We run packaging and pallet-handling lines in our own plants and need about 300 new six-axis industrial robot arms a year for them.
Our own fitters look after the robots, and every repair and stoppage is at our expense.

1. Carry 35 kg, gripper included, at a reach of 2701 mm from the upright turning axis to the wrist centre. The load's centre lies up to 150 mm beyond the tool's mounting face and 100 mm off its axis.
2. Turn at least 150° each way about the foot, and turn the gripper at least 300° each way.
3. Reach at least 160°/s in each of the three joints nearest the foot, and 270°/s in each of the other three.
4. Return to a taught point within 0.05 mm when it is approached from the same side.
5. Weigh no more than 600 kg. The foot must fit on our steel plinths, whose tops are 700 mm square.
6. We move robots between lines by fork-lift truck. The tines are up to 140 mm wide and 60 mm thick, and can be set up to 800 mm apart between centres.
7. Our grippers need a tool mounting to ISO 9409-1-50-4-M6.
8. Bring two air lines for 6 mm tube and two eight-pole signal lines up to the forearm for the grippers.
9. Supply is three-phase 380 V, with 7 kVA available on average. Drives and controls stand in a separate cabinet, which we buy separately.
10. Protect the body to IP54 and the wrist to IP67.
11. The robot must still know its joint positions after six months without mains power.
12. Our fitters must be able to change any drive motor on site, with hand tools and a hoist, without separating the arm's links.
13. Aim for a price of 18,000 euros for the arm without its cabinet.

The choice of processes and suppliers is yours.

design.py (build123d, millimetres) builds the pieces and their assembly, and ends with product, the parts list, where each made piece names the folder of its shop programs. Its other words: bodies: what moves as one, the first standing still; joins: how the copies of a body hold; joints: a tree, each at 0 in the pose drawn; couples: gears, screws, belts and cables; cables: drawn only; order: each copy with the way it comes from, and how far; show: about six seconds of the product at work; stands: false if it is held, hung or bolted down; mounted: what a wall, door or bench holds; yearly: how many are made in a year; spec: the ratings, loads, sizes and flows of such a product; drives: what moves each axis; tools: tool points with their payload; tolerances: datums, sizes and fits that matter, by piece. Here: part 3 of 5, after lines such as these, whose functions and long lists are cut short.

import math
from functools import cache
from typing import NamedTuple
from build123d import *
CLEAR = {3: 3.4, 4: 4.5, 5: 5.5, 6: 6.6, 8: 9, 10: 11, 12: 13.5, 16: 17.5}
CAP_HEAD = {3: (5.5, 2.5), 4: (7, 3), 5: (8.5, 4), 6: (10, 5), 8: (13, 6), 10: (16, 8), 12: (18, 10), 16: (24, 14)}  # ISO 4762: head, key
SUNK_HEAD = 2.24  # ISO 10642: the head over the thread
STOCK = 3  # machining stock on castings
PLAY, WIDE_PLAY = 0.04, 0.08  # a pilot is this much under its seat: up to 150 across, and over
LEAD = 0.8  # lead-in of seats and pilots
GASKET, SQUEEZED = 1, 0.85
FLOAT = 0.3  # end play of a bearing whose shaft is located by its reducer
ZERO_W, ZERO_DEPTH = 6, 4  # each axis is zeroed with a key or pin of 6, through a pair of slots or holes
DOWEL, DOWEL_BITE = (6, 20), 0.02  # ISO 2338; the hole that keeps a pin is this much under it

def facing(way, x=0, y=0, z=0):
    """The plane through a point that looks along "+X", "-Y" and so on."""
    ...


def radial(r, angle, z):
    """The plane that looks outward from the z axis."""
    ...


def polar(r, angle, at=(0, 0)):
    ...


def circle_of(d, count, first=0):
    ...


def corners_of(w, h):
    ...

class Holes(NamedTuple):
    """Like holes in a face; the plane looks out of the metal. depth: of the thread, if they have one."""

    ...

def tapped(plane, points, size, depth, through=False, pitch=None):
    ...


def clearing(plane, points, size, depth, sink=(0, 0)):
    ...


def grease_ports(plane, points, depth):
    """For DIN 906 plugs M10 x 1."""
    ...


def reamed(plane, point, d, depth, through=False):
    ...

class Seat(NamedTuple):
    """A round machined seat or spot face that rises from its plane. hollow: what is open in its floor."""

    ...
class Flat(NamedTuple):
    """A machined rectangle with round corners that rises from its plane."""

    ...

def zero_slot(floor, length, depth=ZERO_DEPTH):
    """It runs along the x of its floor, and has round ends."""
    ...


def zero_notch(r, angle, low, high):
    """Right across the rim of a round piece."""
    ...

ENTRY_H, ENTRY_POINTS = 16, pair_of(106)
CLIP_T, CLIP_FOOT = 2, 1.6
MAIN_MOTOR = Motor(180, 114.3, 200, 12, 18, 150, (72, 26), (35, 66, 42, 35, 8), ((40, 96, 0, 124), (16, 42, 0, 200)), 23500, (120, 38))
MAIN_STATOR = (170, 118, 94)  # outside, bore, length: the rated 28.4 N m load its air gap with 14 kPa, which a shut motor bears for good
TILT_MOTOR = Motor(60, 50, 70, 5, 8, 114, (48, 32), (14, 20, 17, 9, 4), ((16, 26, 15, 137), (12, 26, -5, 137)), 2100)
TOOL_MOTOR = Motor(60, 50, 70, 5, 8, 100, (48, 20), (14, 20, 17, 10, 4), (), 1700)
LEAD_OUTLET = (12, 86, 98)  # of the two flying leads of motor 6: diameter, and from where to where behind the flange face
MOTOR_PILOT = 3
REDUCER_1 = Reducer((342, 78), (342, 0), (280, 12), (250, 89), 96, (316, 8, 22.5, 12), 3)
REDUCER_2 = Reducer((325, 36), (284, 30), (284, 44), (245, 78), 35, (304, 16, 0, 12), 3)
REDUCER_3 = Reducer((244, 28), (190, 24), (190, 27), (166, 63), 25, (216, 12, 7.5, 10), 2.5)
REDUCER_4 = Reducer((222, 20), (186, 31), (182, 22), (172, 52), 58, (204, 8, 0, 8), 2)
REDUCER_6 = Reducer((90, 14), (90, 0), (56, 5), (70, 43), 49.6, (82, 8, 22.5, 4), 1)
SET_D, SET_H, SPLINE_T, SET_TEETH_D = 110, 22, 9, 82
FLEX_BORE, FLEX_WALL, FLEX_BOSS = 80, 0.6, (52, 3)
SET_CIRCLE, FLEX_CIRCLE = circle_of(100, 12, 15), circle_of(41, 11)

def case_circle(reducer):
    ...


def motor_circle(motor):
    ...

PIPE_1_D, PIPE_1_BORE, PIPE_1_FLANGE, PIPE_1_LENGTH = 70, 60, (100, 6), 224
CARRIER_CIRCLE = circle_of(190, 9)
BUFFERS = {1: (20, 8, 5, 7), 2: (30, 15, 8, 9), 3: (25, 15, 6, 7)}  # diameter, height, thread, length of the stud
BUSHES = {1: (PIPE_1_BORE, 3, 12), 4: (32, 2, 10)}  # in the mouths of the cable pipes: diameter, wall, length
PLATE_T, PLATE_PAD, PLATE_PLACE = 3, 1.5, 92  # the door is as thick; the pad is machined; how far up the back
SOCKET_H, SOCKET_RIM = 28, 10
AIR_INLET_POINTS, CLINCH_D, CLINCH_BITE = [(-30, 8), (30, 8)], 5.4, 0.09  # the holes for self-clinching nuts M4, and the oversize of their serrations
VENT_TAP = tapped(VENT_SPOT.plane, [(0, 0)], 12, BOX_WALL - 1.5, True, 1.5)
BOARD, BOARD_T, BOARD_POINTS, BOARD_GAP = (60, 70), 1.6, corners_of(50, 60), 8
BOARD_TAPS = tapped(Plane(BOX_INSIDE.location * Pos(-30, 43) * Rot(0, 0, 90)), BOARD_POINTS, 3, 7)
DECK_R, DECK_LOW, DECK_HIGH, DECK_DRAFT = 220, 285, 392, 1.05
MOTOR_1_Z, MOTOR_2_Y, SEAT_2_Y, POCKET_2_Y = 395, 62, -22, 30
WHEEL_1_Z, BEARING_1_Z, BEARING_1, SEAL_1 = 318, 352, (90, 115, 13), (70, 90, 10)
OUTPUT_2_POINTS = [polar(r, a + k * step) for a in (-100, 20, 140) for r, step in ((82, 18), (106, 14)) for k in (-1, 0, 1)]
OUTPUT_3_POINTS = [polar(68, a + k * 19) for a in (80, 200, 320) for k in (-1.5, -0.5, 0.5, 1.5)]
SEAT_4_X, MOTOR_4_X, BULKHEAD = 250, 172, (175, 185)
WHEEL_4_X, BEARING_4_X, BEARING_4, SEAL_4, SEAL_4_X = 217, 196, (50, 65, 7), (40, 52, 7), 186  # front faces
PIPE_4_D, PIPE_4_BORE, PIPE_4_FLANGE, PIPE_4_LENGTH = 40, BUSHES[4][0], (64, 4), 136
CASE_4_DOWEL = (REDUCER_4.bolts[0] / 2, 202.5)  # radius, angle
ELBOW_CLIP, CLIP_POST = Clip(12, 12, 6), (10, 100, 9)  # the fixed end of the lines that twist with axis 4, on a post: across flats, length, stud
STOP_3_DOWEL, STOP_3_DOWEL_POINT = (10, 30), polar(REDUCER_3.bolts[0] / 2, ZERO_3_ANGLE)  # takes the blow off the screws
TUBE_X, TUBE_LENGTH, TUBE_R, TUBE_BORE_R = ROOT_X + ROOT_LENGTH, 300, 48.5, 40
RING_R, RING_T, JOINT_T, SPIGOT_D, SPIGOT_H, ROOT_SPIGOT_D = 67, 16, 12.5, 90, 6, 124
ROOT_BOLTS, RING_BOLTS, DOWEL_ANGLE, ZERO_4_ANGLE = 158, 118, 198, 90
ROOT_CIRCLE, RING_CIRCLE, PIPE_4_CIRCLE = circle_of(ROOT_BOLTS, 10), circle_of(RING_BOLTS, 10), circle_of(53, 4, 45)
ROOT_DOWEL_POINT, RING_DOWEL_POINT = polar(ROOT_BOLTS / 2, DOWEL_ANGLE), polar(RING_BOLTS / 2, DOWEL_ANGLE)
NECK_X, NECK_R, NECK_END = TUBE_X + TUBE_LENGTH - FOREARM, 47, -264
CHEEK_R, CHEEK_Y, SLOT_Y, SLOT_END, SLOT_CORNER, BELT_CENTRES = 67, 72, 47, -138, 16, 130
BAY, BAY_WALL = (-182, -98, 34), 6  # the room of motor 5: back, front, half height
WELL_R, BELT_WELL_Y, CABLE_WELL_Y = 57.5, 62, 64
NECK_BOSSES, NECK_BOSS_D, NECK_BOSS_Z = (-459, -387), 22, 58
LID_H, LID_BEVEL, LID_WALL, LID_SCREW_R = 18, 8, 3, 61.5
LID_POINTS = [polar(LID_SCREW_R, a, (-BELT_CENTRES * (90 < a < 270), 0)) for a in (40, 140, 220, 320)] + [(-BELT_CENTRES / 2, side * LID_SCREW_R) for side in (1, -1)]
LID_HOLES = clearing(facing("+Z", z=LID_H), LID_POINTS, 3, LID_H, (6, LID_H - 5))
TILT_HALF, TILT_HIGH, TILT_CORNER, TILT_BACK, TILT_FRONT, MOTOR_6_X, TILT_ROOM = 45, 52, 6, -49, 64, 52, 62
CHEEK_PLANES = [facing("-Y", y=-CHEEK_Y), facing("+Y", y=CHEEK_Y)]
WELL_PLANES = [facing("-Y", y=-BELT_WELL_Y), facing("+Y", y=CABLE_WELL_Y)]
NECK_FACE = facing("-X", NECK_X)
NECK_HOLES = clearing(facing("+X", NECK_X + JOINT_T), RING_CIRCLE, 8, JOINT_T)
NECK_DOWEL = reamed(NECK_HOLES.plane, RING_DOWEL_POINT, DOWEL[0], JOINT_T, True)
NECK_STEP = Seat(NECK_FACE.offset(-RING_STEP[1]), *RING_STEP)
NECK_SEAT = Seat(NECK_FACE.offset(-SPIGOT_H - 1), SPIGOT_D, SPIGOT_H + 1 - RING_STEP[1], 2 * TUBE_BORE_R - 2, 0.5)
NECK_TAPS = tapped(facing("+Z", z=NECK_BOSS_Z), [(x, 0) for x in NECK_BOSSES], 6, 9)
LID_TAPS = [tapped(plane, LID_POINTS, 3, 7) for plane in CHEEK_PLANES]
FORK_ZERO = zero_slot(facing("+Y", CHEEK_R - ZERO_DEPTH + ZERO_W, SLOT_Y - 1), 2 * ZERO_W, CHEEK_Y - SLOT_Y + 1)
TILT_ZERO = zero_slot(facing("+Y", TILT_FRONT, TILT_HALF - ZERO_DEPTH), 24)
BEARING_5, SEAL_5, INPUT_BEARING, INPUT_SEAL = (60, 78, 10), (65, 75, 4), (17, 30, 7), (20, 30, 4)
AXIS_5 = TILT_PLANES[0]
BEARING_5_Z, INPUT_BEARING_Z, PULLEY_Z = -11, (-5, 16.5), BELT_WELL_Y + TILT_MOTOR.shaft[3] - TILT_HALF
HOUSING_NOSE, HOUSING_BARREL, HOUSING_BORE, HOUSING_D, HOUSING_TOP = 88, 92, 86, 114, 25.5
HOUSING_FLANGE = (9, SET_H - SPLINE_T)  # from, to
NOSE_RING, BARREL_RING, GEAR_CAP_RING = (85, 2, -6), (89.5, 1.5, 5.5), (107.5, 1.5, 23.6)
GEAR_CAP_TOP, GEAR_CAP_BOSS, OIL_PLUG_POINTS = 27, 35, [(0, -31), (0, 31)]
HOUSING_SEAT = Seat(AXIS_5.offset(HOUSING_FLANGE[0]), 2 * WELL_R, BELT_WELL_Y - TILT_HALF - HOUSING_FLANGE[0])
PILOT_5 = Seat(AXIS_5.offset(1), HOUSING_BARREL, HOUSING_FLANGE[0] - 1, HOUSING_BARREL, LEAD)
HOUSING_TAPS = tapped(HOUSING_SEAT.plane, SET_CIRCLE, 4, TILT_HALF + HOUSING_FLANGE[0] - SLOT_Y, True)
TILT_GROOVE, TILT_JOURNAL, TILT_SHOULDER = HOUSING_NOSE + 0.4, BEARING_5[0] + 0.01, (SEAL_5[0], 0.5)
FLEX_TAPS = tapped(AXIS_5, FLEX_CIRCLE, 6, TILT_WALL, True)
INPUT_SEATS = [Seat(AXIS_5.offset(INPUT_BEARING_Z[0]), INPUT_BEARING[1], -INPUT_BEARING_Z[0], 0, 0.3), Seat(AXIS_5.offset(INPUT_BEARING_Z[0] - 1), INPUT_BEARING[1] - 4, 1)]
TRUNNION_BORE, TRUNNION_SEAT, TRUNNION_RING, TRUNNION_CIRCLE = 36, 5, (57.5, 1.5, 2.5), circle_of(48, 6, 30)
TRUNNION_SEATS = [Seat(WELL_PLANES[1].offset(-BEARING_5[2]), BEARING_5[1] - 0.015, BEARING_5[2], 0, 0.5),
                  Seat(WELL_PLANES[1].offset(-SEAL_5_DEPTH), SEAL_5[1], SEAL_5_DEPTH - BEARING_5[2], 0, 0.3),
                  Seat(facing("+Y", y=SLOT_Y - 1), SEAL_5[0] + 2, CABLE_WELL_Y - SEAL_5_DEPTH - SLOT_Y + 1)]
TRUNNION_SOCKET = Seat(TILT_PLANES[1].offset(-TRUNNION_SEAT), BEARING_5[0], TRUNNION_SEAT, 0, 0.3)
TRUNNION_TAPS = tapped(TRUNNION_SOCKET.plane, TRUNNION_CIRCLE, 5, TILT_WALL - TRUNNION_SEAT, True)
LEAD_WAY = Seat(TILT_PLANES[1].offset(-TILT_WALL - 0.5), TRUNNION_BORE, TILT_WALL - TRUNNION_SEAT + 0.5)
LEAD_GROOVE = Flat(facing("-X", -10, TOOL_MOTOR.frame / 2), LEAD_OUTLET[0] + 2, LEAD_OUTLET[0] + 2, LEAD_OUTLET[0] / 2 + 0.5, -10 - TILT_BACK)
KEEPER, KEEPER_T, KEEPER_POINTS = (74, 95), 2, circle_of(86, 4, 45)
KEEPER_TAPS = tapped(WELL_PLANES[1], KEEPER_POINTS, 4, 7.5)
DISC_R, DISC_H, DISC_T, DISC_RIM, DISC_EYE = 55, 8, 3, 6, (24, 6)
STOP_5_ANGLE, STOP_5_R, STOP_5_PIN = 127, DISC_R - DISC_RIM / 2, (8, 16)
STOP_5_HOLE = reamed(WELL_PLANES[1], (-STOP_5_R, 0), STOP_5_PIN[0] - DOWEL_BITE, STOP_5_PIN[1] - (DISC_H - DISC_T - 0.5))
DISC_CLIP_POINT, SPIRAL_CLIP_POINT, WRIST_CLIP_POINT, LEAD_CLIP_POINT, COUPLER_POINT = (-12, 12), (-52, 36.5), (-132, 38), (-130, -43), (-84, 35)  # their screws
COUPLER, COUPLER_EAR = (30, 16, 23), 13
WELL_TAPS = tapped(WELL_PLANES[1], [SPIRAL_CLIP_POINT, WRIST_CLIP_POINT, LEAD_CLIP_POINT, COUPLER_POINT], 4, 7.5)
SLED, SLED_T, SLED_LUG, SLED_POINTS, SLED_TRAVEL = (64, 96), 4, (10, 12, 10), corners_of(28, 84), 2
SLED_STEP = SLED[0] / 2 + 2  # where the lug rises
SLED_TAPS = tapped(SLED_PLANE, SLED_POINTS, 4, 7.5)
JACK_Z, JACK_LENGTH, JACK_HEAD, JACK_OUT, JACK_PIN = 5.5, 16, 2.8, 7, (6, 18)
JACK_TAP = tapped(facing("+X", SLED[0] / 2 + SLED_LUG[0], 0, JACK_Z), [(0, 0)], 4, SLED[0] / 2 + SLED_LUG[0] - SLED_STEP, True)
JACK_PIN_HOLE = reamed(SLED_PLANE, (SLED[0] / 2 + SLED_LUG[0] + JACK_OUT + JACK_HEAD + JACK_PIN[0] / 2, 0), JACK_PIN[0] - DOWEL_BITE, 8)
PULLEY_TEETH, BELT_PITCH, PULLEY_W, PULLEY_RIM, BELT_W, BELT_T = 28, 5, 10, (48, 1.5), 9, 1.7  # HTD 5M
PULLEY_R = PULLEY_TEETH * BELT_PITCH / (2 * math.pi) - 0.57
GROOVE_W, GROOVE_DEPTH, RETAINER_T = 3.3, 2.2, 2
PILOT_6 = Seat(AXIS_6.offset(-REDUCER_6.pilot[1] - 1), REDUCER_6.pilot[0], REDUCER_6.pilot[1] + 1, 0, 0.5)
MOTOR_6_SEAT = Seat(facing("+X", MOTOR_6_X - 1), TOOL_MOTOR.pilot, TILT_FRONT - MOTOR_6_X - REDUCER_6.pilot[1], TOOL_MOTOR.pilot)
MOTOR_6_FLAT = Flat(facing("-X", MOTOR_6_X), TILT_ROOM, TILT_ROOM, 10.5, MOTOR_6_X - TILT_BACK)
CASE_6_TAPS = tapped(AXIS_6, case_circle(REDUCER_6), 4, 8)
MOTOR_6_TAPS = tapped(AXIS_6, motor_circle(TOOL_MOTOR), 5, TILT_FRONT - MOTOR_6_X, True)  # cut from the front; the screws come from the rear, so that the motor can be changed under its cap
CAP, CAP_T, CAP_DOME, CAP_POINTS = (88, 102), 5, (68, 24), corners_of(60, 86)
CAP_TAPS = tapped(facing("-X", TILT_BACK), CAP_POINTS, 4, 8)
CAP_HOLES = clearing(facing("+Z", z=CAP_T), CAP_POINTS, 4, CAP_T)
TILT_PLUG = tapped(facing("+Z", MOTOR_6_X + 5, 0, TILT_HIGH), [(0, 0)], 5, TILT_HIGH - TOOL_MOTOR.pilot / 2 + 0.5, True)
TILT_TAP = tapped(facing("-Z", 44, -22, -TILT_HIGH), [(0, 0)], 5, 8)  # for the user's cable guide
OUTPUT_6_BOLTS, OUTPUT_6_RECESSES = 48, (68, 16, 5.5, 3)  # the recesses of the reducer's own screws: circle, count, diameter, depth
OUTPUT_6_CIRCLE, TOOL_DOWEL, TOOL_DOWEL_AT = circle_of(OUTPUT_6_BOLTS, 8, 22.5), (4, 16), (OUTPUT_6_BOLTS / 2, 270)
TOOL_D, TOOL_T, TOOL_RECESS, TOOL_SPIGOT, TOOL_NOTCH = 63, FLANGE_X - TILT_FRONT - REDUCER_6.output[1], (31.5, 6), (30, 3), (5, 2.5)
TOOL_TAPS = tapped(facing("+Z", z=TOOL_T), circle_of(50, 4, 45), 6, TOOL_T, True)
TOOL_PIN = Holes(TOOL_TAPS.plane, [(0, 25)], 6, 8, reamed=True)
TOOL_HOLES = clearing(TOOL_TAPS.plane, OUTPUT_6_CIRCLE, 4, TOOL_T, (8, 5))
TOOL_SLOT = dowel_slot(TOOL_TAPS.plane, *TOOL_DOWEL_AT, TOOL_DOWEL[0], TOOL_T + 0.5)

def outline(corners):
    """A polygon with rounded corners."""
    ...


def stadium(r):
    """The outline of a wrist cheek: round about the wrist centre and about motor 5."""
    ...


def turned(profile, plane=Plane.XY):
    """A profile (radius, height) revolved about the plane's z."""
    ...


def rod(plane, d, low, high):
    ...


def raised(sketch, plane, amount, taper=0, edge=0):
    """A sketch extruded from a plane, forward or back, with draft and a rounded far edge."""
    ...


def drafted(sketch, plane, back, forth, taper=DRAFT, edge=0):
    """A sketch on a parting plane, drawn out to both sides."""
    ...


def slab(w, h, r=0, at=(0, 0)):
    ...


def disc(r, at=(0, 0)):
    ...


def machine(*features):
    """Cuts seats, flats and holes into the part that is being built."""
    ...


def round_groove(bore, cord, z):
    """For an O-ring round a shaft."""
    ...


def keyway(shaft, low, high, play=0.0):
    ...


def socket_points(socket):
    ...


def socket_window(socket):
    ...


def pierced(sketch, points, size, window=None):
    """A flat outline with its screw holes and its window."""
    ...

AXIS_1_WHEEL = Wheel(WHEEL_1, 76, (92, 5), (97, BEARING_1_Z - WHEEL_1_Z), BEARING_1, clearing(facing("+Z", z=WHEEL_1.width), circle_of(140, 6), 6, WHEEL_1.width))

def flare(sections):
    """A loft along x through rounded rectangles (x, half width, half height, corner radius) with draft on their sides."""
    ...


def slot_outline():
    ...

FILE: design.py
@cache
def fork_body():
    ring = NECK_X + JOINT_T
    with BuildPart() as part:
        add(raised(stadium(CHEEK_R), facing("-Y", y=CHEEK_Y + STOCK), 2 * (CHEEK_Y + STOCK)))
        add(flare([(NECK_END - 14, NECK_R - 1.5, NECK_R - 1.5, NECK_R - 3), (NECK_END + 8, NECK_R + 2, NECK_R + 1, NECK_R - 1), (-205, 61, 57, 32), (-160, CHEEK_Y - 2.5, CHEEK_R - 2, 12), (-125, CHEEK_Y - 1.5, CHEEK_R - 1, 8)]))
        add(turned([(0, NECK_X - STOCK), (RING_R, NECK_X - STOCK), (RING_R, ring, 1.5), (NECK_R, ring, 4), (NECK_R, NECK_END + 10), (0, NECK_END + 10)], facing("+X")))
        for x in NECK_BOSSES:
            add(raised(disc(NECK_BOSS_D / 2 + 2, (x, 0)), Plane.XY.offset(NECK_R - 8), NECK_BOSS_Z - NECK_R + 8, 6, 2))
        # the slot that the tilt body swings through; the room of motor 5 stands into it
        with BuildPart(mode=Mode.PRIVATE) as slot:
            add(drafted(slot_outline(), Plane.XY, -CHEEK_R - 5, CHEEK_R + 5, -1))
            front, half = BAY[1] + BAY_WALL, BAY[2] + BAY_WALL
            add(raised(outline([(BAY[0], -half), (front - 0.3, -half, 9), (front + 0.5, 0), (front - 0.3, half, 9), (BAY[0], half)]), facing("-Y", y=CHEEK_Y), 2 * CHEEK_Y), mode=Mode.SUBTRACT)
        add(slot.part, mode=Mode.SUBTRACT)
    return part.part


@cache
def fork_room():
    with BuildPart() as part:
        add(rod(facing("+X"), 2 * TUBE_BORE_R - 2, NECK_X - STOCK - 1, NECK_END + 14))
        add(flare([(NECK_END - 4, 38, 38, 36), (-205, 51, 49, 27), (BAY[0] + 14, 52, 54, 16)]))
        add(raised(outline([(BAY[1], -BAY[2], 4), (BAY[1], BAY[2], 4), (BAY[0], BAY[2], 24), (BAY[0], -BAY[2], 24)]), facing("-Y", y=CHEEK_Y + STOCK + 1), 2 * (CHEEK_Y + STOCK + 1)))
    return part.part


def make_wrist_fork():
    with BuildPart() as part:
        add(fork_body())
        add(fork_room(), mode=Mode.SUBTRACT)
        split(bisect_by=NECK_FACE, keep=Keep.BOTTOM)
        for cheek, well in zip(CHEEK_PLANES, WELL_PLANES):
            split(bisect_by=cheek, keep=Keep.BOTTOM)
            add(raised(stadium(WELL_R), well, CHEEK_Y - SLOT_Y), mode=Mode.SUBTRACT)
        machine(NECK_STEP, NECK_SEAT, HOUSING_SEAT, PILOT_5, *TRUNNION_SEATS, FORK_ZERO)
        machine(NECK_HOLES, NECK_DOWEL, NECK_TAPS, *LID_TAPS, HOUSING_TAPS, SLED_TAPS, JACK_PIN_HOLE, KEEPER_TAPS, STOP_5_HOLE, WELL_TAPS)
    return part.part


LID_R, LID_ROOM_R = CHEEK_R - 1, WELL_R - 0.5


def make_wrist_cover():
    with BuildPart() as part:
        extrude(stadium(LID_R), LID_H, (0, 0, 1))
        fillet(part.faces().sort_by(Axis.Z)[-1].edges(), LID_BEVEL)
        extrude(stadium(LID_ROOM_R), LID_H - LID_WALL, (0, 0, 1), mode=Mode.SUBTRACT)
        machine(LID_HOLES)
    return part.part


def make_wrist_gasket():
    with BuildPart() as part:
        extrude(pierced(stadium(CHEEK_R - 0.5), LID_POINTS, 3, stadium(WELL_R)), GASKET, (0, 0, 1))
    return part.part


SLED_OUTLINE = [(SLED[0] / 2, -SLED[1] / 2, 6), (SLED[0] / 2, -SLED_LUG[1] / 2 - 9, 7), (SLED[0] / 2 + SLED_LUG[0], -SLED_LUG[1] / 2), (SLED[0] / 2 + SLED_LUG[0], SLED_LUG[1] / 2),
                (SLED[0] / 2, SLED_LUG[1] / 2 + 9, 7), (SLED[0] / 2, SLED[1] / 2, 6), (-SLED[0] / 2, SLED[1] / 2, 15), (-SLED[0] / 2, -SLED[1] / 2, 15)]
SLED_BORE = Seat(facing("+Z", z=-1), TILT_MOTOR.pilot, SLED_T + 1, TILT_MOTOR.pilot)
SLED_HOLES = clearing(facing("+Z", z=SLED_T), motor_circle(TILT_MOTOR), 5, SLED_T)


def sled_slots():
    with BuildSketch() as sketch:
        with Locations(SLED_POINTS):
            SlotCenterToCenter(2 * SLED_TRAVEL, CLEAR[4])
    return sketch.sketch


# slides in its slots to tension the belt
def make_motor_plate():
    with BuildPart() as part:
        extrude(outline(SLED_OUTLINE), SLED_LUG[2], (0, 0, 1))
        add(raised(slab(2 * SLED_STEP, SLED[1] + 10), Plane.XY.offset(SLED_T), SLED_LUG[2]), mode=Mode.SUBTRACT)
        extrude(sled_slots(), SLED_T, (0, 0, 1), mode=Mode.SUBTRACT)
        machine(SLED_BORE, SLED_HOLES, JACK_TAP)
    return part.part


PULLEY_BORE, PULLEY_LENGTH = TILT_MOTOR.shaft[0], PULLEY_RIM[1] + PULLEY_W
PULLEY_PROFILE = [(PULLEY_BORE / 2 + 0.4, 0), (PULLEY_RIM[0] / 2, 0), (PULLEY_RIM[0] / 2, PULLEY_RIM[1]), (PULLEY_R, PULLEY_RIM[1]), (PULLEY_R, PULLEY_LENGTH), (PULLEY_BORE / 2, PULLEY_LENGTH), (PULLEY_BORE / 2, 0.4)]
GROOVE_R = PULLEY_R - GROOVE_DEPTH + GROOVE_W / 2


def make_pulley():
    with BuildPart() as part:
        add(turned(PULLEY_PROFILE))
        with BuildSketch(Plane.XY.offset(PULLEY_RIM[1])):
            with PolarLocations(GROOVE_R + GROOVE_W / 2, PULLEY_TEETH):
                SlotCenterToCenter(GROOVE_W, GROOVE_W)
        extrude(amount=PULLEY_W, mode=Mode.SUBTRACT)
        add(keyway(PULLEY_BORE, 0, PULLEY_LENGTH), mode=Mode.SUBTRACT)
    return part.part


# the pulley's outer flange, which also holds it on its shaft
def make_pulley_retainer():
    with BuildPart() as part:
        extrude(pierced(disc(PULLEY_RIM[0] / 2), [(0, 0)], 4), RETAINER_T, (0, 0, 1))
    return part.part


HOUSING_END, HOUSING_LIP, BARREL_5_R = BEARING_5_Z + 0.2, BEARING_5_Z + BEARING_5[2] + FLOAT, (HOUSING_BARREL - PLAY) / 2
HOUSING_OUTSIDE = [(HOUSING_NOSE / 2 - LEAD, HOUSING_END), (HOUSING_NOSE / 2, HOUSING_END + LEAD), (HOUSING_NOSE / 2, 1), (BARREL_5_R - 0.5, 1), (BARREL_5_R, 1.5), (BARREL_5_R, HOUSING_FLANGE[0]),
                   (HOUSING_D / 2, HOUSING_FLANGE[0]), (HOUSING_D / 2, HOUSING_TOP)]
HOUSING_INSIDE = [(SET_D / 2 + 0.5, HOUSING_TOP), (SET_D / 2, HOUSING_TOP - 0.5), (SET_D / 2, HOUSING_FLANGE[1]), (HOUSING_BORE / 2, HOUSING_FLANGE[1]), (HOUSING_BORE / 2, HOUSING_LIP + 3.5),
                  (HOUSING_BORE / 2 - 2.5, HOUSING_LIP + 1), (KEEPER[0] / 2, HOUSING_LIP + 1)]
HOUSING_SOCKET = [(KEEPER[0] / 2, HOUSING_LIP), (BEARING_5[1] / 2, HOUSING_LIP), (BEARING_5[1] / 2, HOUSING_END + 0.5), (BEARING_5[1] / 2 + 0.5, HOUSING_END)]
HOUSING_HOLES = clearing(facing("+Z", z=HOUSING_FLANGE[1]), SET_CIRCLE, 4, HOUSING_FLANGE[1] - HOUSING_FLANGE[0])


# carries the circular spline and the bearing in one line, and holds the oil; liquid gasket seals the faces round its screws
def make_gear_housing():
    with BuildPart() as part:
        add(turned(HOUSING_OUTSIDE + HOUSING_INSIDE + HOUSING_SOCKET))
        add([round_groove(*sizes) for sizes in (NOSE_RING, BARREL_RING)], mode=Mode.SUBTRACT)
        machine(HOUSING_HOLES)
    return part.part


GEAR_CAP_R, GEAR_CAP_END, GEAR_CAP_FLOOR = (SET_D - PLAY) / 2, INPUT_BEARING_Z[1] - INPUT_SEAL[2] - FLOAT, INPUT_BEARING_Z[1] + INPUT_BEARING[2] + FLOAT
GEAR_CAP_OUTSIDE = [(GEAR_CAP_BOSS / 2, GEAR_CAP_END), (GEAR_CAP_BOSS / 2, SET_H + 1), (SET_TEETH_D / 2 + 1, SET_H + 1), (SET_TEETH_D / 2 + 1, SET_H), (GEAR_CAP_R - 0.3, SET_H), (GEAR_CAP_R, SET_H + 0.3), (GEAR_CAP_R, GEAR_CAP_TOP)]
GEAR_CAP_RELIEF = [(PULLEY_RIM[0] / 2 + 2.5, GEAR_CAP_TOP), (PULLEY_RIM[0] / 2 + 1, PULLEY_Z - 1), (INPUT_BEARING[1] / 2 - 2, PULLEY_Z - 1)]
GEAR_CAP_BORE = [(INPUT_BEARING[1] / 2 - 2, GEAR_CAP_FLOOR), (INPUT_BEARING[1] / 2, GEAR_CAP_FLOOR), (INPUT_BEARING[1] / 2, GEAR_CAP_END + 0.3), (INPUT_BEARING[1] / 2 + 0.3, GEAR_CAP_END)]
GEAR_CAP_HOLES = clearing(facing("+Z", z=GEAR_CAP_TOP), SET_CIRCLE, 4, GEAR_CAP_TOP - SET_H)
OIL_TAPS = tapped(GEAR_CAP_HOLES.plane, OIL_PLUG_POINTS, 5, GEAR_CAP_TOP - SET_H - 1, True)  # to fill and to drain


# bears the outer end of the wave generator, next to the belt's pull
def make_gear_cap():
    with BuildPart() as part:
        add(turned(GEAR_CAP_OUTSIDE + GEAR_CAP_RELIEF + GEAR_CAP_BORE))
        add(round_groove(*GEAR_CAP_RING), mode=Mode.SUBTRACT)
        machine(GEAR_CAP_HOLES, OIL_TAPS)
    return part.part


TRUNNION_R, TRUNNION_LAND = BEARING_5[0] / 2 - 0.01, (TRUNNION_SEAT + 0.2, CABLE_WELL_Y - BEARING_5[2] - TILT_HALF + TRUNNION_SEAT)
TRUNNION_TOP = TRUNNION_LAND[1] + BEARING_5[2]
TRUNNION_PILOT = [(TRUNNION_R - 0.5, 0), (TRUNNION_R, 0.5), (TRUNNION_R, TRUNNION_LAND[0]), (SEAL_5[0] / 2 - 1, TRUNNION_LAND[0]), (SEAL_5[0] / 2, TRUNNION_LAND[0] + 2)]
TRUNNION_JOURNAL = [(SEAL_5[0] / 2, TRUNNION_LAND[1]), (TRUNNION_R, TRUNNION_LAND[1]), (TRUNNION_R, TRUNNION_TOP - 0.5), (TRUNNION_R - 0.5, TRUNNION_TOP)]
TRUNNION_INSIDE = [(TRUNNION_BORE / 2 + 0.5, TRUNNION_TOP), (TRUNNION_BORE / 2, TRUNNION_TOP - 0.5), (TRUNNION_BORE / 2, 0.5), (TRUNNION_BORE / 2 + 0.5, 0)]
TRUNNION_HOLES = clearing(facing("+Z", z=TRUNNION_TOP), TRUNNION_CIRCLE, 5, TRUNNION_TOP)


# hollow, for the leads of motor 6
def make_trunnion():
    with BuildPart() as part:
        add(turned(TRUNNION_PILOT + TRUNNION_JOURNAL + TRUNNION_INSIDE))
        add(round_groove(*TRUNNION_RING), mode=Mode.SUBTRACT)
        machine(TRUNNION_HOLES)
    return part.part


KEEPER_HOLES = clearing(facing("+Z", z=KEEPER_T), KEEPER_POINTS, 4, KEEPER_T)


# holds the outer ring of the trunnion's bearing
def make_bearing_keeper():
    with BuildPart() as part:
        extrude(pierced(disc(KEEPER[1] / 2), KEEPER_POINTS, 4, disc(KEEPER[0] / 2)), KEEPER_T, (0, 0, 1))
    return part.part


DISC_UNDER, DISC_GAP = DISC_H - DISC_T, 0.5
DISC_PROFILE = [(0, 0), (SEAL_5[0] / 2, 0), (SEAL_5[0] / 2, DISC_UNDER), (DISC_R - DISC_RIM, DISC_UNDER), (DISC_R - DISC_RIM, DISC_GAP), (DISC_R, DISC_GAP), (DISC_R, DISC_H), (0, DISC_H)]
DISC_HOLES = clearing(facing("+Z", z=DISC_H), TRUNNION_CIRCLE, 5, DISC_H, (9.5, 5))
DISC_TAP = tapped(DISC_HOLES.plane, [DISC_CLIP_POINT], 4, DISC_H, True)
DISC_WAY = Seat(facing("+Z", DISC_EYE[1], 0, -0.5), DISC_EYE[0], DISC_H + 0.5, 0, 1)
STOP_5_WAY = [polar(STOP_5_R, 180 + STOP_5_ANGLE * k / 2) for k in range(-2, 3)]


# seats on the trunnion's end, retains the bearing's inner ring, carries the spiral of leads, and is the stop of axis 5
def make_cable_disc():
    with BuildPart() as part:
        add(turned(DISC_PROFILE))
        with BuildSketch():
            SlotArc(Edge.make_three_point_arc(*STOP_5_WAY[::2]), STOP_5_PIN[0])
        extrude(amount=DISC_UNDER, mode=Mode.SUBTRACT)
        machine(DISC_WAY, DISC_HOLES, DISC_TAP)
    return part.part


GROOVE_FLOOR = BEARING_5_Z - TILT_SHOULDER[1]
TILT_GROOVE_PROFILE = [(TILT_JOURNAL / 2 - 0.5, 0), (TILT_JOURNAL / 2, -0.5), (TILT_JOURNAL / 2, BEARING_5_Z), (TILT_SHOULDER[0] / 2, BEARING_5_Z), (TILT_SHOULDER[0] / 2, GROOVE_FLOOR),
                       (TILT_GROOVE / 2, GROOVE_FLOOR), (TILT_GROOVE / 2, -LEAD), (TILT_GROOVE / 2 + LEAD, 0)]


def make_tilt_body():
    with BuildPart() as part:
        add(raised(slab(2 * TILT_HALF, 2 * TILT_HIGH, TILT_CORNER), facing("+X", TILT_BACK), TILT_FRONT - TILT_BACK))
        # a groove round the journal takes the bearing and the nose of the gear housing
        add(turned(TILT_GROOVE_PROFILE, AXIS_5), mode=Mode.SUBTRACT)
        machine(MOTOR_6_FLAT, LEAD_GROOVE, PILOT_6, MOTOR_6_SEAT, *INPUT_SEATS, TRUNNION_SOCKET, LEAD_WAY, TILT_ZERO)
        machine(CASE_6_TAPS, MOTOR_6_TAPS, CAP_TAPS, FLEX_TAPS, TRUNNION_TAPS, TILT_PLUG, TILT_TAP)
    return part.part


CAP_ROOM = Flat(facing("-Z", z=CAP_DOME[1] - 3), TILT_ROOM, TILT_ROOM, MOTOR_6_FLAT.r, CAP_DOME[1] - 3)


# closes the tilt body over the encoder of motor 6
def make_motor_cap():
    with BuildPart() as part:
        extrude(slab(*CAP, TILT_CORNER - 1), CAP_T, (0, 0, 1))
        add(raised(slab(CAP_DOME[0], CAP_DOME[0], CAP_ROOM.r + 3), Plane.XY, CAP_DOME[1], edge=3))
        machine(CAP_ROOM, CAP_HOLES)
    return part.part


def make_cap_gasket():
    with BuildPart() as part:
        extrude(pierced(slab(*CAP, TILT_CORNER - 1), CAP_POINTS, 4, slab(TILT_ROOM, TILT_ROOM, CAP_ROOM.r)), GASKET, (0, 0, 1))
    return part.part


TOOL_R, TOOL_SPIGOT_R = TOOL_D / 2 - 0.01, (TOOL_SPIGOT[0] - PLAY) / 2
TOOL_PROFILE = [(0, -TOOL_SPIGOT[1]), (TOOL_SPIGOT_R - 0.5, -TOOL_SPIGOT[1]), (TOOL_SPIGOT_R, 0.5 - TOOL_SPIGOT[1]), (TOOL_SPIGOT_R, 0), (TOOL_R - 0.5, 0), (TOOL_R, 0.5), (TOOL_R, TOOL_T - 1), (TOOL_R - 1, TOOL_T),
                (TOOL_RECESS[0] / 2 + 0.5, TOOL_T), (TOOL_RECESS[0] / 2, TOOL_T - 0.5), (TOOL_RECESS[0] / 2, TOOL_T - TOOL_RECESS[1]), (0, TOOL_T - TOOL_RECESS[1])]


def make_tool_flange():
    with BuildPart() as part:
        add(turned(TOOL_PROFILE))
        machine(TOOL_TAPS, TOOL_PIN, TOOL_HOLES, TOOL_SLOT)
        # the notch that shows the zero of axis 6
        with BuildSketch():
            with Locations((TOOL_D / 2 - TOOL_NOTCH[1] + TOOL_NOTCH[0], 0)):
                SlotCenterToCenter(TOOL_NOTCH[0], TOOL_NOTCH[0])
        extrude(amount=TOOL_T, mode=Mode.SUBTRACT)
    return part.part


# ---------------------------------------------------------------- bought: fasteners, seals, bearings

def hexagon(across, low, high):
    with BuildPart() as part:
        with BuildSketch(Plane.XY.offset(low)):
            RegularPolygon(across / 2, 6, major_radius=False)
        extrude(amount=high - low)
    return part.part


def ring(bore, d, low, high):
    return turned([(bore / 2, low), (d / 2, low), (d / 2, high), (bore / 2, high)])


@cache
def make_screw(standard, size, length):
    shank = [(0, -length), (size * 0.44, -length), (size / 2, size * 0.06 - length), (size / 2, 0)]
    head, key = CAP_HEAD[size]
    with BuildPart() as part:
        if standard == "ISO4762":
            add(turned([*shank, (head / 2, 0), (head / 2, size * 0.9), (head / 2 - size * 0.1, size), (0, size)]))
            add(hexagon(key, size * 0.45, size), mode=Mode.SUBTRACT)
        elif standard == "ISO7380":
            add(turned([*shank, (size * 0.95, 0), (size * 0.95, size * 0.08), (size * 0.8, size * 0.34, size * 0.5), (size * 0.39, size * 0.55), (0, size * 0.55)]))
            add(hexagon(size * 0.6, size * 0.2, size), mode=Mode.SUBTRACT)
        elif standard == "ISO10642":
            rim = round(SUNK_HEAD * size, 1) / 2
            add(turned([*shank[:-1], (size / 2, size / 2 - rim), (rim, 0), (0, 0)]))
            add(hexagon(size * 2 / 3, -size * 0.4, 0), mode=Mode.SUBTRACT)
        else:
            add(turned([*shank, (0, 0)]))
            add(hexagon(head, 0, JACK_HEAD))
    return part.part


def make_nut(size, across, height):
    with BuildPart() as part:
        add(hexagon(across, 0, height))
        add(rod(Plane.XY, size, 0, height), mode=Mode.SUBTRACT)
    return part.part


def make_dowel(d, length):
    with BuildPart() as part:
        Cylinder(d / 2, length, align=(Align.CENTER, Align.CENTER, Align.MIN))
        chamfer(part.edges().filter_by(GeomType.CIRCLE), d / 10)
    return part.part


END_WASHERS, EARTH_WASHER = {1: (8.4, 44, 0, 6), 4: (5.3, 22, 0, 3)}, (5.3, 10, 0, 1.2)


CLINCH_TAP, STANDOFF_TAP = tapped(Plane.XY, [(0, 0)], 4, 8.5), tapped(facing("+Z", z=BOARD_GAP), [(0, 0)], 3, 5.5)
STANDOFF_STUD, VENT_STUD = 6, 8


def make_clinch_nut():
    """Closed at its end; the origin lies in the sheet's outer face."""
    with BuildPart() as part:
        add(turned([(0, 0), (0, -12), (3.5, -12), (3.5, -PLATE_T), ((CLINCH_D + CLINCH_BITE) / 2, -PLATE_T), ((CLINCH_D + CLINCH_BITE) / 2, 0)]))
        machine(CLINCH_TAP)
    return part.part


def make_standoff():
    with BuildPart() as part:
        add(hexagon(5.5, 0, BOARD_GAP))
        add(rod(Plane.XY, BOARD_TAPS.d, -STANDOFF_STUD, 0))
        machine(STANDOFF_TAP)
    return part.part


def make_o_ring(bore, cord):
    with BuildPart() as part:
        Torus((bore + cord) / 2, cord / 2)
    return part.part


def pilot_ring(reducer):
    """The O-ring round a reducer's pilot: bore, cord, height."""
    return round(2 * (reducer.pilot[0] - 1.6 * reducer.cord)) / 2, reducer.cord, -min(reducer.pilot[1] * 0.55, 8)


def face_groove(bore, cord, z):
    return ring(bore - 0.1 * cord, bore + 2.6 * cord, z - 0.8 * cord, z)


# the row of balls is a plain ring on the inner race
def make_bearing_ring(sizes, inner):
    bore, d, width = sizes
    middle, ball, gap = (bore + d) / 4, 0.15 * (d - bore), 0 if inner else 0.02
    r = bore / 2 + 0.17 * (d - bore) + gap
    row = [(r, 0), (r, width / 2 - ball - gap), (middle + ball + gap, width / 2 - ball - gap, ball), (middle + ball + gap, width / 2 + ball + gap, ball), (r, width / 2 + ball + gap), (r, width)]
    wall = bore / 2 if inner else d / 2
    return turned([*row, (wall, width), (wall, 0)])


def make_lip_seal(sizes):
    r, outer, width = sizes[0] / 2, sizes[1] / 2, sizes[2]
    skin = (outer - r) / 4
    return turned([(r + skin, 0), (outer, 0), (outer, width), (outer - skin, width), (outer - skin, skin), (r + 1.6 * skin, skin), (r + skin, width * 0.9), (r - 0.2, width * 0.7)])


def make_buffer(axis):
    d, height, thread, stud = BUFFERS[axis]
    return turned([(0, -stud), (thread / 2, -stud), (thread / 2, 0), (d / 2, 0), (d / 2 - 1, height, 2), (0, height)])


def make_grease_plug():
    with BuildPart() as part:
        add(turned([(0, -8), (4.5, -8), (5, -7.5), (5, 0), (0, 0)]))
        add(hexagon(5, -4, 0), mode=Mode.SUBTRACT)
    return part.part


# its membrane is not drawn
def make_vent_plug():
    with BuildPart() as part:
        add(rod(Plane.XY, VENT_TAP.d, -VENT_STUD, 0))
        add(hexagon(17, 0, 5))
        add(raised(disc(6), Plane.XY, 11, edge=2))
        add(rod(Plane.XY, 6, -VENT_STUD, 8), mode=Mode.SUBTRACT)
        add(rod(facing("+X", z=6.5), 2, -7, 7), mode=Mode.SUBTRACT)
    return part.part


def make_screw_plug(size):
    with BuildPart() as part:
        add(turned([(0, -0.8 * size), (size / 2, -0.8 * size), (size / 2, 0), (0.7 * size, 0), (0.7 * size, 0.3 * size), (0, 0.3 * size)]))
        add(hexagon(size / 2, -0.2 * size, size), mode=Mode.SUBTRACT)
    return part.part

# ---------------------------------------------------------------- bought: motors

def motor_sizes(motor):
    """Stator: outside, bore, front, back; and where the brake begins and ends."""
    if motor is MAIN_MOTOR:
        (d, bore, length), front = MAIN_STATOR, -motor.flange - 12
        return d, bore, front, front - length, front - length - 14, motor.rear + 4
    return 0.85 * motor.frame, 0.55 * motor.frame, -motor.flange - 0.08 * motor.length, -0.66 * motor.length, -0.73 * motor.length, -0.95 * motor.length


def brake_d(motor):
    return motor.hood[0] - 8 if motor.hood[0] else 0.6 * motor.frame


def encoder_size(motor):
    """Diameter and length."""
    return (motor.cap[0] - 10, motor.cap[1] - 4) if motor.hood[0] else (0.6 * motor.cap[0], 0.6 * motor.cap[1])


def motor_holes(motor):
    """Motor 5 has a tapped flange."""
    if motor is TILT_MOTOR:
        return tapped(Plane.XY, motor_circle(motor), motor.screw, motor.flange, True)
    return clearing(facing("-Z", z=-motor.flange), motor_circle(motor), motor.screw, motor.flange)


def plug_pitch(thread):
    return 1.5 if thread > 30 else 1


def motor_sockets(motor):
    return [tapped(facing("+X", out, aside, -back), [(0, 0)], thread, 6.5, True, plug_pitch(thread)) for thread, out, aside, back in motor.sockets]


def motor_ring(motor):
    return (motor.pilot + 2, 1.5) if motor is TOOL_MOTOR else (round(motor.pilot) + 3, 2)


@cache
def make_motor_case(motor):
    stator_d, _, front, back, brake, brake_end = motor_sizes(motor)
    notch = motor.frame - motor.circle * math.cos(math.pi / 4) + CAP_HEAD[motor.screw][0] + 2
    with BuildPart() as part:
        extrude(slab(motor.frame, motor.frame, min(motor.frame * 0.13, 12)), motor.flange, (0, 0, -1))
        with BuildSketch(Plane.XY.offset(-motor.flange)):
            Rectangle(motor.frame, motor.frame)
            with Locations(corners_of(motor.frame, motor.frame)):
                RectangleRounded(notch, notch, notch / 5, mode=Mode.SUBTRACT)
        extrude(amount=motor.flange - motor.length)
        if motor.hood[0]:
            add(raised(disc(motor.hood[0] / 2), Plane.XY.offset(-motor.length), -motor.hood[1], edge=3))
        add(raised(disc(motor.cap[0] / 2), Plane.XY.offset(motor.rear), -motor.cap[1], edge=motor.cap[1] / 10))
        add(turned([(0, 0), ((motor.pilot - PLAY) / 2, 0), ((motor.pilot - PLAY) / 2, MOTOR_PILOT - 0.5), (motor.pilot / 2 - 0.5, MOTOR_PILOT), (0, MOTOR_PILOT)]))
        for socket in motor_sockets(motor):
            add(rod(socket.plane, socket.d + 4, -12, 0))
        if not motor.sockets:
            add(rod(facing("-Z", motor.frame / 2), *LEAD_OUTLET))
        # seams between the end shields and the stator's sleeve
        for z in (front, back):
            with BuildSketch(Plane.XY.offset(z)):
                Rectangle(motor.frame + 2, motor.frame + 2)
                Rectangle(motor.frame - 2, motor.frame - 2, mode=Mode.SUBTRACT)
            extrude(amount=-1, mode=Mode.SUBTRACT)
        add(turned([(0, MOTOR_PILOT), (motor.shaft[2] / 2 + 0.05, MOTOR_PILOT), (motor.shaft[2] / 2 + 0.05, -motor.flange - 2), (stator_d / 2, -motor.flange - 2), (stator_d / 2, back - 2),
                    (motor.shaft[0] / 2 + 0.05, back - 2), (motor.shaft[0] / 2 + 0.05, brake), (brake_d(motor) / 2, brake), (brake_d(motor) / 2, brake_end), (motor.shaft[0] / 2 + 1, brake_end),
                    (motor.shaft[0] / 2 + 1, motor.rear), (encoder_size(motor)[0] / 2, motor.rear), (encoder_size(motor)[0] / 2, motor.rear + 3 - motor.cap[1]), (0, motor.rear + 3 - motor.cap[1])]), mode=Mode.SUBTRACT)
        machine(motor_holes(motor))
        for socket in motor_sockets(motor):
            add(rod(socket.plane, socket.d, -socket.depth, 0), mode=Mode.SUBTRACT)
        if motor is not TILT_MOTOR:
            add(face_groove(*motor_ring(motor), 0), mode=Mode.SUBTRACT)
    return part.part


@cache
def make_motor_stator(motor):
    d, bore, front, back, *_ = motor_sizes(motor)
    return ring(bore, d, back, front)


def shaft_tap(motor):
    return tapped(facing("+Z", z=motor.shaft[1]), [(0, 0)], motor.shaft[4], 22 if motor.frame > 100 else 15)


@cache
def make_motor_rotor(motor):
    """With its magnets, and its key fitted."""
    _, bore, front, back, *_ = motor_sizes(motor)
    d, length, shoulder_d, shoulder, _ = motor.shaft
    r, tail = (d - 0.02) / 2, motor.rear - motor.cap[1] / 2
    with BuildPart() as part:
        add(turned([(0, length), (r - 0.5, length), (r, length - 0.5), (r, shoulder), (shoulder_d / 2, shoulder), (shoulder_d / 2, -motor.flange - 2.1), (shoulder_d / 2 + 2, -motor.flange - 2.1), (shoulder_d / 2 + 2, front),
                    (bore / 2 - 0.7, front), (bore / 2 - 0.7, back), (r + 2, back), (r + 2, back - 1.9), (d / 2, back - 1.9), (d / 2, tail), (0, tail)]))
        add(keyway(d, shoulder + 1, length - 1, 0.03))
        machine(shaft_tap(motor))
    return part.part


@cache
def make_motor_brake(motor):
    return ring(motor.shaft[0] + 0.4, brake_d(motor), *motor_sizes(motor)[:3:-1])


@cache
def make_motor_encoder(motor):
    d, length = encoder_size(motor)
    return ring(motor.shaft[0] + 0.4, d, motor.rear - length, motor.rear)


def plug_outlet(thread):
    """Where the cable leaves an angled plug: out along x, height."""
    return thread + 6, thread * 0.6 + 4


@cache
def make_plug(thread):
    """Keyed and angled, with a coupling thread."""
    out, height = plug_outlet(thread)
    with BuildPart() as part:
        add(turned([(0, -6), (thread / 2, -6), (thread / 2, 0), (thread / 2 + 2, 0), (thread / 2 + 2, thread + 8, 2), (0, thread + 8)]))
        add(rod(facing("+X", z=height), thread * 0.8, 0, out))
    return part.part


# ---------------------------------------------------------------- bought: reducers

def case_holes(reducer):
    return clearing(facing("+Z", z=reducer.flange[1]), case_circle(reducer), reducer.bolts[3], reducer.flange[1])


def main_bearing(reducer, gap):
    """The face between case and output, from back to front, with the ring that holds the pins or rollers."""
    back, front, r = 2 if reducer is REDUCER_6 else -reducer.pilot[1], reducer.flange[1] + reducer.nose[1], reducer.output[0] / 2
    middle, half = (back + front) / 2, (front - back) / 6
    low, high = middle - half + gap, middle + half - gap
    return [(r + gap, back), (r + gap, low), (r * 0.93 + gap, low), (r * 0.93 + gap, high), (r + gap, high), (r + gap, front)]


# old grease leaves by a port in the case, beyond the gears
OUTLET_BOSS = (18, 5)
GREASE_OUTLETS = {REDUCER_1: grease_ports(radial(REDUCER_1.flange[0] / 2, 270, 66), [(0, 0)], (REDUCER_1.flange[0] - REDUCER_1.output[0]) / 2),
                  REDUCER_4: grease_ports(radial(REDUCER_4.nose[0] / 2 + OUTLET_BOSS[1], 22.5, 40), [(0, 0)], 12),
                  REDUCER_6: tapped(radial(REDUCER_6.flange[0] / 2, 45, 7), [(0, 0)], 5, 9, True)}
# dowel holes and zero slots, as ordered
CASE_FEATURES = {REDUCER_3: [reamed(facing("+Z", z=REDUCER_3.flange[1]), STOP_3_DOWEL_POINT, STOP_3_DOWEL[0], STOP_3_DOWEL[1] / 2 + 1)],
                 REDUCER_4: [reamed(case_holes(REDUCER_4).plane, polar(*CASE_4_DOWEL), DOWEL[0] - DOWEL_BITE, REDUCER_4.flange[1], True),
                             zero_slot(Plane(radial(REDUCER_4.nose[0] / 2 - ZERO_DEPTH, ZERO_4_ANGLE, REDUCER_4.output[1]).location * Rot(0, 0, 90)), 24)],
                 REDUCER_6: [zero_notch(REDUCER_6.flange[0] / 2, 0, -0.01, REDUCER_6.flange[1] + 1)]}


@cache
def make_reducer_case(reducer):
    (flange, t), (nose, length), (pilot, back) = reducer.flange, reducer.nose, reducer.pilot
    bore, cord, z = pilot_ring(reducer)
    r = (pilot - (WIDE_PLAY if pilot > 150 else PLAY)) / 2
    inside = main_bearing(reducer, 0.02)
    if reducer is REDUCER_6:
        inside = [(reducer.bore / 2 + 1, -back), (reducer.bore / 2 + 1, inside[0][1] - 0.1), (inside[0][0], inside[0][1] - 0.1), *inside[1:]]
    front = [(nose / 2 - 1, t + length), (nose / 2, t + length - 1), (nose / 2, t), (flange / 2 - 0.8, t)] if length else [(flange / 2 - 0.8, t)]
    with BuildPart() as part:
        add(turned([*inside, *front, (flange / 2, t - 0.8), (flange / 2, 0), (r, 0), (r, 0.5 - back), (r - 0.5, -back)]))
        add(ring(bore, pilot + 1, z - 0.68 * cord, z + 0.68 * cord), mode=Mode.SUBTRACT)
        if reducer is REDUCER_4:
            add(rod(GREASE_OUTLETS[reducer].plane, OUTLET_BOSS[0], -OUTLET_BOSS[1] - 2, 0))
        machine(case_holes(reducer), *CASE_FEATURES.get(reducer, ()), *[GREASE_OUTLETS[reducer]] if reducer in GREASE_OUTLETS else ())
    return part.part


OUTPUT_RINGS = {1: (225, 3), 2: (134, 3), 3: (108, 2.5), 4: (130, 2)}
ROOT_RECESS = SPIGOT_H + 1
OUTPUT_TAPS = {1: [tapped(facing("+Z", z=REDUCER_1.output[1]), CARRIER_CIRCLE, 16, 30)],
               2: [tapped(facing("+Z", z=REDUCER_2.output[1]), OUTPUT_2_POINTS, 12, 24)],
               3: [tapped(facing("+Z", z=REDUCER_3.output[1]), OUTPUT_3_POINTS, 10, 18)],
               4: [tapped(facing("+Z", z=REDUCER_4.output[1]), ROOT_CIRCLE, 8, 18), tapped(facing("+Z", z=REDUCER_4.output[1] - ROOT_RECESS), PIPE_4_CIRCLE, 4, 9)],
               6: [tapped(facing("+Z", z=REDUCER_6.output[1]), OUTPUT_6_CIRCLE, 4, 9)]}
SLEEVES = {1: (74, 156, 16, 96), 4: (43, 96, 9, 62)}  # hollow inputs: bore, flange, its thickness, length
INPUT_GEARS = {2: (62, 74, 147), 3: (40, 62, 155)}  # hub, where it ends, where the gear ends, from the motor's face


def output(reducer, axis, hollows, *features):
    """The carrier of a reducer. hollows: diameter, from, to."""
    d, top = reducer.output
    play = WIDE_PLAY if d > 150 else PLAY
    r, rim = (d - play) / 2, main_bearing(reducer, -play / 2)[:-1]
    with BuildPart() as part:
        add(turned([(0, rim[0][1]), *rim, (r, top - LEAD), (r - LEAD, top), (0, top)]))
        for hollow in hollows:
            add(rod(Plane.XY, *hollow), mode=Mode.SUBTRACT)
        if axis in OUTPUT_RINGS:
            add(face_groove(*OUTPUT_RINGS[axis], top), mode=Mode.SUBTRACT)
        machine(*OUTPUT_TAPS[axis], *features)
    return part.part


def sleeve_room(reducer, axis, seat):
    """The bore in which a hollow input runs, and the groove of its collar. seat: where the wheel sits on it."""
    end = seat + SLEEVES[axis][3]
    return [(reducer.bore + 0.06, seat, end + 0.05), (reducer.bore + 7, end - 6.05, end + 0.05)]


def make_axis_1_output():
    return output(REDUCER_1, 1, [*sleeve_room(REDUCER_1, 1, DECK_LOW - WHEEL_1_Z), (PIPE_1_D + 0.2, 0, 100)])


def make_axis_2_output():
    return output(REDUCER_2, 2, [(INPUT_GEARS[2][0] + 2, -50, INPUT_GEARS[2][1] + 2 + SEAT_2_Y - MOTOR_2_Y), (REDUCER_2.bore, -50, 100)])


def make_axis_3_output():
    return output(REDUCER_3, 3, [(REDUCER_3.bore, -50, 100)])


def make_axis_4_output():
    top = REDUCER_4.output[1]
    return output(REDUCER_4, 4, [*sleeve_room(REDUCER_4, 4, WHEEL_4_X - SEAT_4_X), (PIPE_4_D + 0.2, 0, top), (ROOT_SPIGOT_D, top - ROOT_RECESS, top)],
                  reamed(facing("+Z", z=top), ROOT_DOWEL_POINT, DOWEL[0] - DOWEL_BITE, DOWEL[1] / 2))


GENERATOR_6 = (28, 30, 39)  # hub, where it ends, where the cam ends, from the motor's face


def make_axis_6_output():
    top, (circle, count, d, depth) = REDUCER_6.output[1], OUTPUT_6_RECESSES
    face, room = facing("+Z", z=top), GENERATOR_6[2] + 1 - TILT_FRONT + MOTOR_6_X
    return output(REDUCER_6, 6, [(REDUCER_6.bore + 1, 0, room), (20, 0, room + 5), (TOOL_SPIGOT[0], top - TOOL_SPIGOT[1] - 0.5, top)], Holes(face, circle_of(circle, count, 180 / count), d, depth),
                  reamed(face, polar(*TOOL_DOWEL_AT), TOOL_DOWEL[0] - DOWEL_BITE, TOOL_DOWEL[1] / 2), zero_notch(REDUCER_6.output[0] / 2, 0, REDUCER_6.flange[1] + 1, REDUCER_6.flange[1] + 9))


def sleeve_taps(spec):
    return tapped(Plane.XY, spec.holes.points, *((6, SLEEVES[1][2]) if spec is AXIS_1_WHEEL else (4, SLEEVES[4][2])), True)


def make_hollow_input(reducer, spec, axis):
    """The centre gear of a hollow reducer, from the face that carries the wheel down."""
    bore, flange, t, length = SLEEVES[axis]
    r, pilot = reducer.bore / 2, (spec.pilot[0] - PLAY) / 2
    with BuildPart() as part:
        add(turned([(bore / 2, -length), (r + 3, -length), (r + 3, 6 - length), (r, 6 - length), (r, -t), (flange / 2, -t), (flange / 2, 0), (pilot, 0),
                    (pilot, spec.pilot[1] - 1.5), (pilot - 0.5, spec.pilot[1] - 1), (bore / 2, spec.pilot[1] - 1)]))
        machine(sleeve_taps(spec))
    return part.part


def keyed_input(motor, hub, hub_end, stem, end):
    """A reducer's input that is keyed to the motor's shaft and drawn against its shoulder."""
    d, length, _, shoulder, screw = motor.shaft
    with BuildPart() as part:
        add(turned([(d / 2, shoulder), (hub / 2, shoulder), (hub / 2, hub_end), *([(stem / 2, hub_end), (stem / 2, end)] if end > hub_end else []),
                    (CLEAR[screw] / 2, end), (CLEAR[screw] / 2, length + 1), (d / 2, length + 1)]))
        add(keyway(d, shoulder, length + 1), mode=Mode.SUBTRACT)
    return part.part


def make_input_gear(motor, reducer, axis):
    hub, hub_end, end = INPUT_GEARS[axis]
    return keyed_input(motor, hub, hub_end, reducer.bore - 1, end)


# an Oldham coupling between hub and cam lets the cam centre itself; it is drawn as one with them
def make_axis_6_wave_generator():
    hub, hub_end, end = GENERATOR_6
    return keyed_input(TOOL_MOTOR, hub, hub_end, REDUCER_6.bore, end)


FLEX_HOLES = clearing(facing("+Z", z=FLEX_BOSS[1]), FLEX_CIRCLE, 6, FLEX_BOSS[1])


# the teeth of flexspline and circular spline are plain rings
def make_flexspline():
    bore, r, (boss, t) = INPUT_BEARING[1] / 2 + 0.01, FLEX_BORE / 2, FLEX_BOSS
    with BuildPart() as part:
        add(turned([(bore, 0), (boss / 2, 0), (boss / 2, t - 0.8), (r + FLEX_WALL, t - 0.8), (r + FLEX_WALL, SET_H - SPLINE_T), (SET_TEETH_D / 2, SET_H - SPLINE_T), (SET_TEETH_D / 2, SET_H), (r, SET_H), (r, t), (bore, t)]))
        machine(FLEX_HOLES)
    return part.part


def make_circular_spline():
    with BuildPart() as part:
        add(ring(SET_TEETH_D + 0.1, SET_D - PLAY, SET_H - SPLINE_T, SET_H))
        machine(clearing(facing("+Z", z=SET_H), SET_CIRCLE, 4, SPLINE_T))
    return part.part


GENERATOR_5_TOP = PULLEY_Z + TILT_MOTOR.shaft[1] - TILT_MOTOR.shaft[3]
GENERATOR_5_TAP = shaft_tap(TILT_MOTOR)._replace(plane=facing("+Z", z=GENERATOR_5_TOP))
KEY = (5, 5, 10)  # DIN 6885 B


def make_key():
    with BuildPart() as part:
        extrude(slab(KEY[1], KEY[0] - 0.03, at=(PULLEY_BORE / 2 - 3 + KEY[1] / 2, 0)), KEY[2], (0, 0, 1))
    return part.part


def make_axis_5_wave_generator():
    """With its shaft, as ordered: two journals, the land of the seal, and a stub like the motor's."""
    journal, land, stub, cam, hollow = INPUT_BEARING[0] / 2 + 0.005, INPUT_SEAL[0] / 2, PULLEY_BORE / 2 - 0.01, FLEX_BORE / 2 - 0.05, GEAR_CAP_BOSS / 2 + 1
    (low, high), web, top = INPUT_BEARING_Z, GEAR_CAP_END - 0.6, GENERATOR_5_TOP
    with BuildPart() as part:
        add(turned([(0, low), (journal - 0.5, low), (journal, low + 0.5), (journal, low + INPUT_BEARING[2]), (land, low + INPUT_BEARING[2]), (land, web - 2), (hollow + 3, web - 2), (hollow + 7, SET_H - SPLINE_T + 0.4),
                    (cam, SET_H - SPLINE_T + 0.4), (cam, SET_H), (hollow, SET_H), (hollow, web), (land, web), (land, high), (journal, high), (journal, PULLEY_Z - 0.5), (journal - 0.5, PULLEY_Z),
                    (stub, PULLEY_Z), (stub, top - 0.5), (stub - 0.5, top), (0, top)]))
        add(raised(slab(KEY[1], KEY[0], at=(PULLEY_BORE / 2 - 3 + KEY[1] / 2, 0)), Plane.XY.offset(PULLEY_Z + 0.5), KEY[2]), mode=Mode.SUBTRACT)
        machine(GENERATOR_5_TAP)
    return part.part


# its teeth are not drawn
def make_belt():
    with BuildPart() as part:
        extrude(stadium(PULLEY_R + BELT_T), BELT_W, (0, 0, 1))
        extrude(stadium(PULLEY_R), BELT_W, (0, 0, 1), mode=Mode.SUBTRACT)
    return part.part


# ---------------------------------------------------------------- bought: connectors, cells, conduit fittings

SOCKET_FLANGE, SOCKET_BACK = 4, 10


def socket_holes(socket):
    return clearing(facing("+Z", z=SOCKET_FLANGE), socket_points(socket), 4, SOCKET_FLANGE)


def make_bulkhead_connector(socket):
    w, h = socket_window(socket)
    with BuildPart() as part:
        extrude(slab(socket[0], socket[1], 4), SOCKET_FLANGE, (0, 0, 1))
        extrude(slab(w + 8, h + 4, 4), SOCKET_H, (0, 0, 1))
        extrude(slab(w - 1, h - 1, 3), SOCKET_BACK, (0, 0, -1))
        add(raised(slab(w, h - 4, 2), Plane.XY.offset(SOCKET_H), -10), mode=Mode.SUBTRACT)
        # keyed contact rows, and the pins of the locking levers
        with Locations((0, 0, SOCKET_H - 8)):
            with GridLocations(13, 14, int(w // 13), 2):
                Cylinder(2, 10)
        for y in (-11, 11):
            add(rod(facing("+X", 0, y * 0.6, 17), 7, -w / 2 - 11, -w / 2 - 2))
            add(rod(facing("+X", 0, y * 0.6, 17), 7, w / 2 + 2, w / 2 + 11))
        machine(socket_holes(socket))
    return part.part


def make_connector_gasket(socket):
    with BuildPart() as part:
        extrude(pierced(slab(socket[0], socket[1], 4), socket_points(socket), 4, slab(*socket_window(socket), 3)), GASKET, (0, 0, 1))
    return part.part


FITTING_THREAD, FITTING_SEAL = 10, (12, 17, 0, GASKET)


def make_fitting(nose, length, bore):
    """An air fitting or a signal socket with an M12 x 1 thread."""
    with BuildPart() as part:
        add(rod(Plane.XY, 12, -FITTING_THREAD, 0))
        add(hexagon(17, 0, 5))
        add(turned([(0, 5), (nose / 2, 5), (nose / 2, length - 3), (nose / 2 - 1.5, length - 3), (nose / 2 - 1.5, length - 1.5), (nose / 2, length - 1.5), (nose / 2, length), (0, length)]))
        add(rod(Plane.XY, bore, -FITTING_THREAD if bore < 9 else 2, length), mode=Mode.SUBTRACT)
    return part.part


ENTRY_HOLES = clearing(facing("+Z", z=ENTRY_H), ENTRY_POINTS, 5, ENTRY_H)


def make_entry_frame(entry):
    with BuildPart() as part:
        extrude(slab(*entry.size, 6), ENTRY_H, (0, 0, 1))
        for u, d in entry.ways:
            add(rod(facing("+Z", u), d + 0.5, 0, ENTRY_H), mode=Mode.SUBTRACT)
        machine(ENTRY_HOLES)
    return part.part


@cache
def make_clip(clip):
    with BuildPart() as part:
        with BuildSketch(Plane.XZ):
            with Locations(clip.eye):
                Circle(clip.d / 2 + CLIP_T)
            with Locations((-clip.screw - 1, 0)):
                Rectangle(clip.eye[0] + clip.screw + 1, CLIP_FOOT, align=Align.MIN)
            with Locations(clip.eye):
                Circle(clip.d / 2, mode=Mode.SUBTRACT)
        extrude(amount=clip.w / 2, both=True)
        add(rod(Plane.XY, CLEAR[clip.screw], 0, CLIP_FOOT), mode=Mode.SUBTRACT)
    return part.part


POST_TAP = tapped(facing("+Z", z=CLIP_POST[1]), [(0, 0)], ELBOW_CLIP.screw, 12)


def make_clip_post():
    with BuildPart() as part:
        add(hexagon(CLIP_POST[0], 0, CLIP_POST[1]))
        add(rod(Plane.XY, ELBOW_CLIP.screw, -CLIP_POST[2], 0))
        machine(POST_TAP)
    return part.part


def make_wear_bush(axis):
    """Its collar lies on the pipe's end."""
    d, wall, length = BUSHES[axis]
    r = d / 2 + 0.03
    return turned([(r, 0), (r + 1.5, 0), (r + 1.5, wall), (d / 2 - wall, wall, wall), (d / 2 - wall, -length), (r - 0.5, -length), (r, 0.5 - length)])


def make_coupler():
    """The plugs of the two leads of motor 6, mated side by side in their holder; its screw stands on the origin."""
    length, width, height = COUPLER
    with BuildPart() as part:
        extrude(pierced(slab(10, COUPLER_EAR + 5, 2, (0, COUPLER_EAR / 2 - 2.5)), [(0, 0)], 4), CLIP_FOOT, (0, 0, 1))
        extrude(slab(length, width, 2, (0, COUPLER_EAR)), height, (0, 0, 1))
        add(raised(slab(0.6, width, at=(0, COUPLER_EAR)), Plane.XY.offset(height), -1), mode=Mode.SUBTRACT)
    return part.part


LUG_T, LUG_LENGTH = 0.8, 18
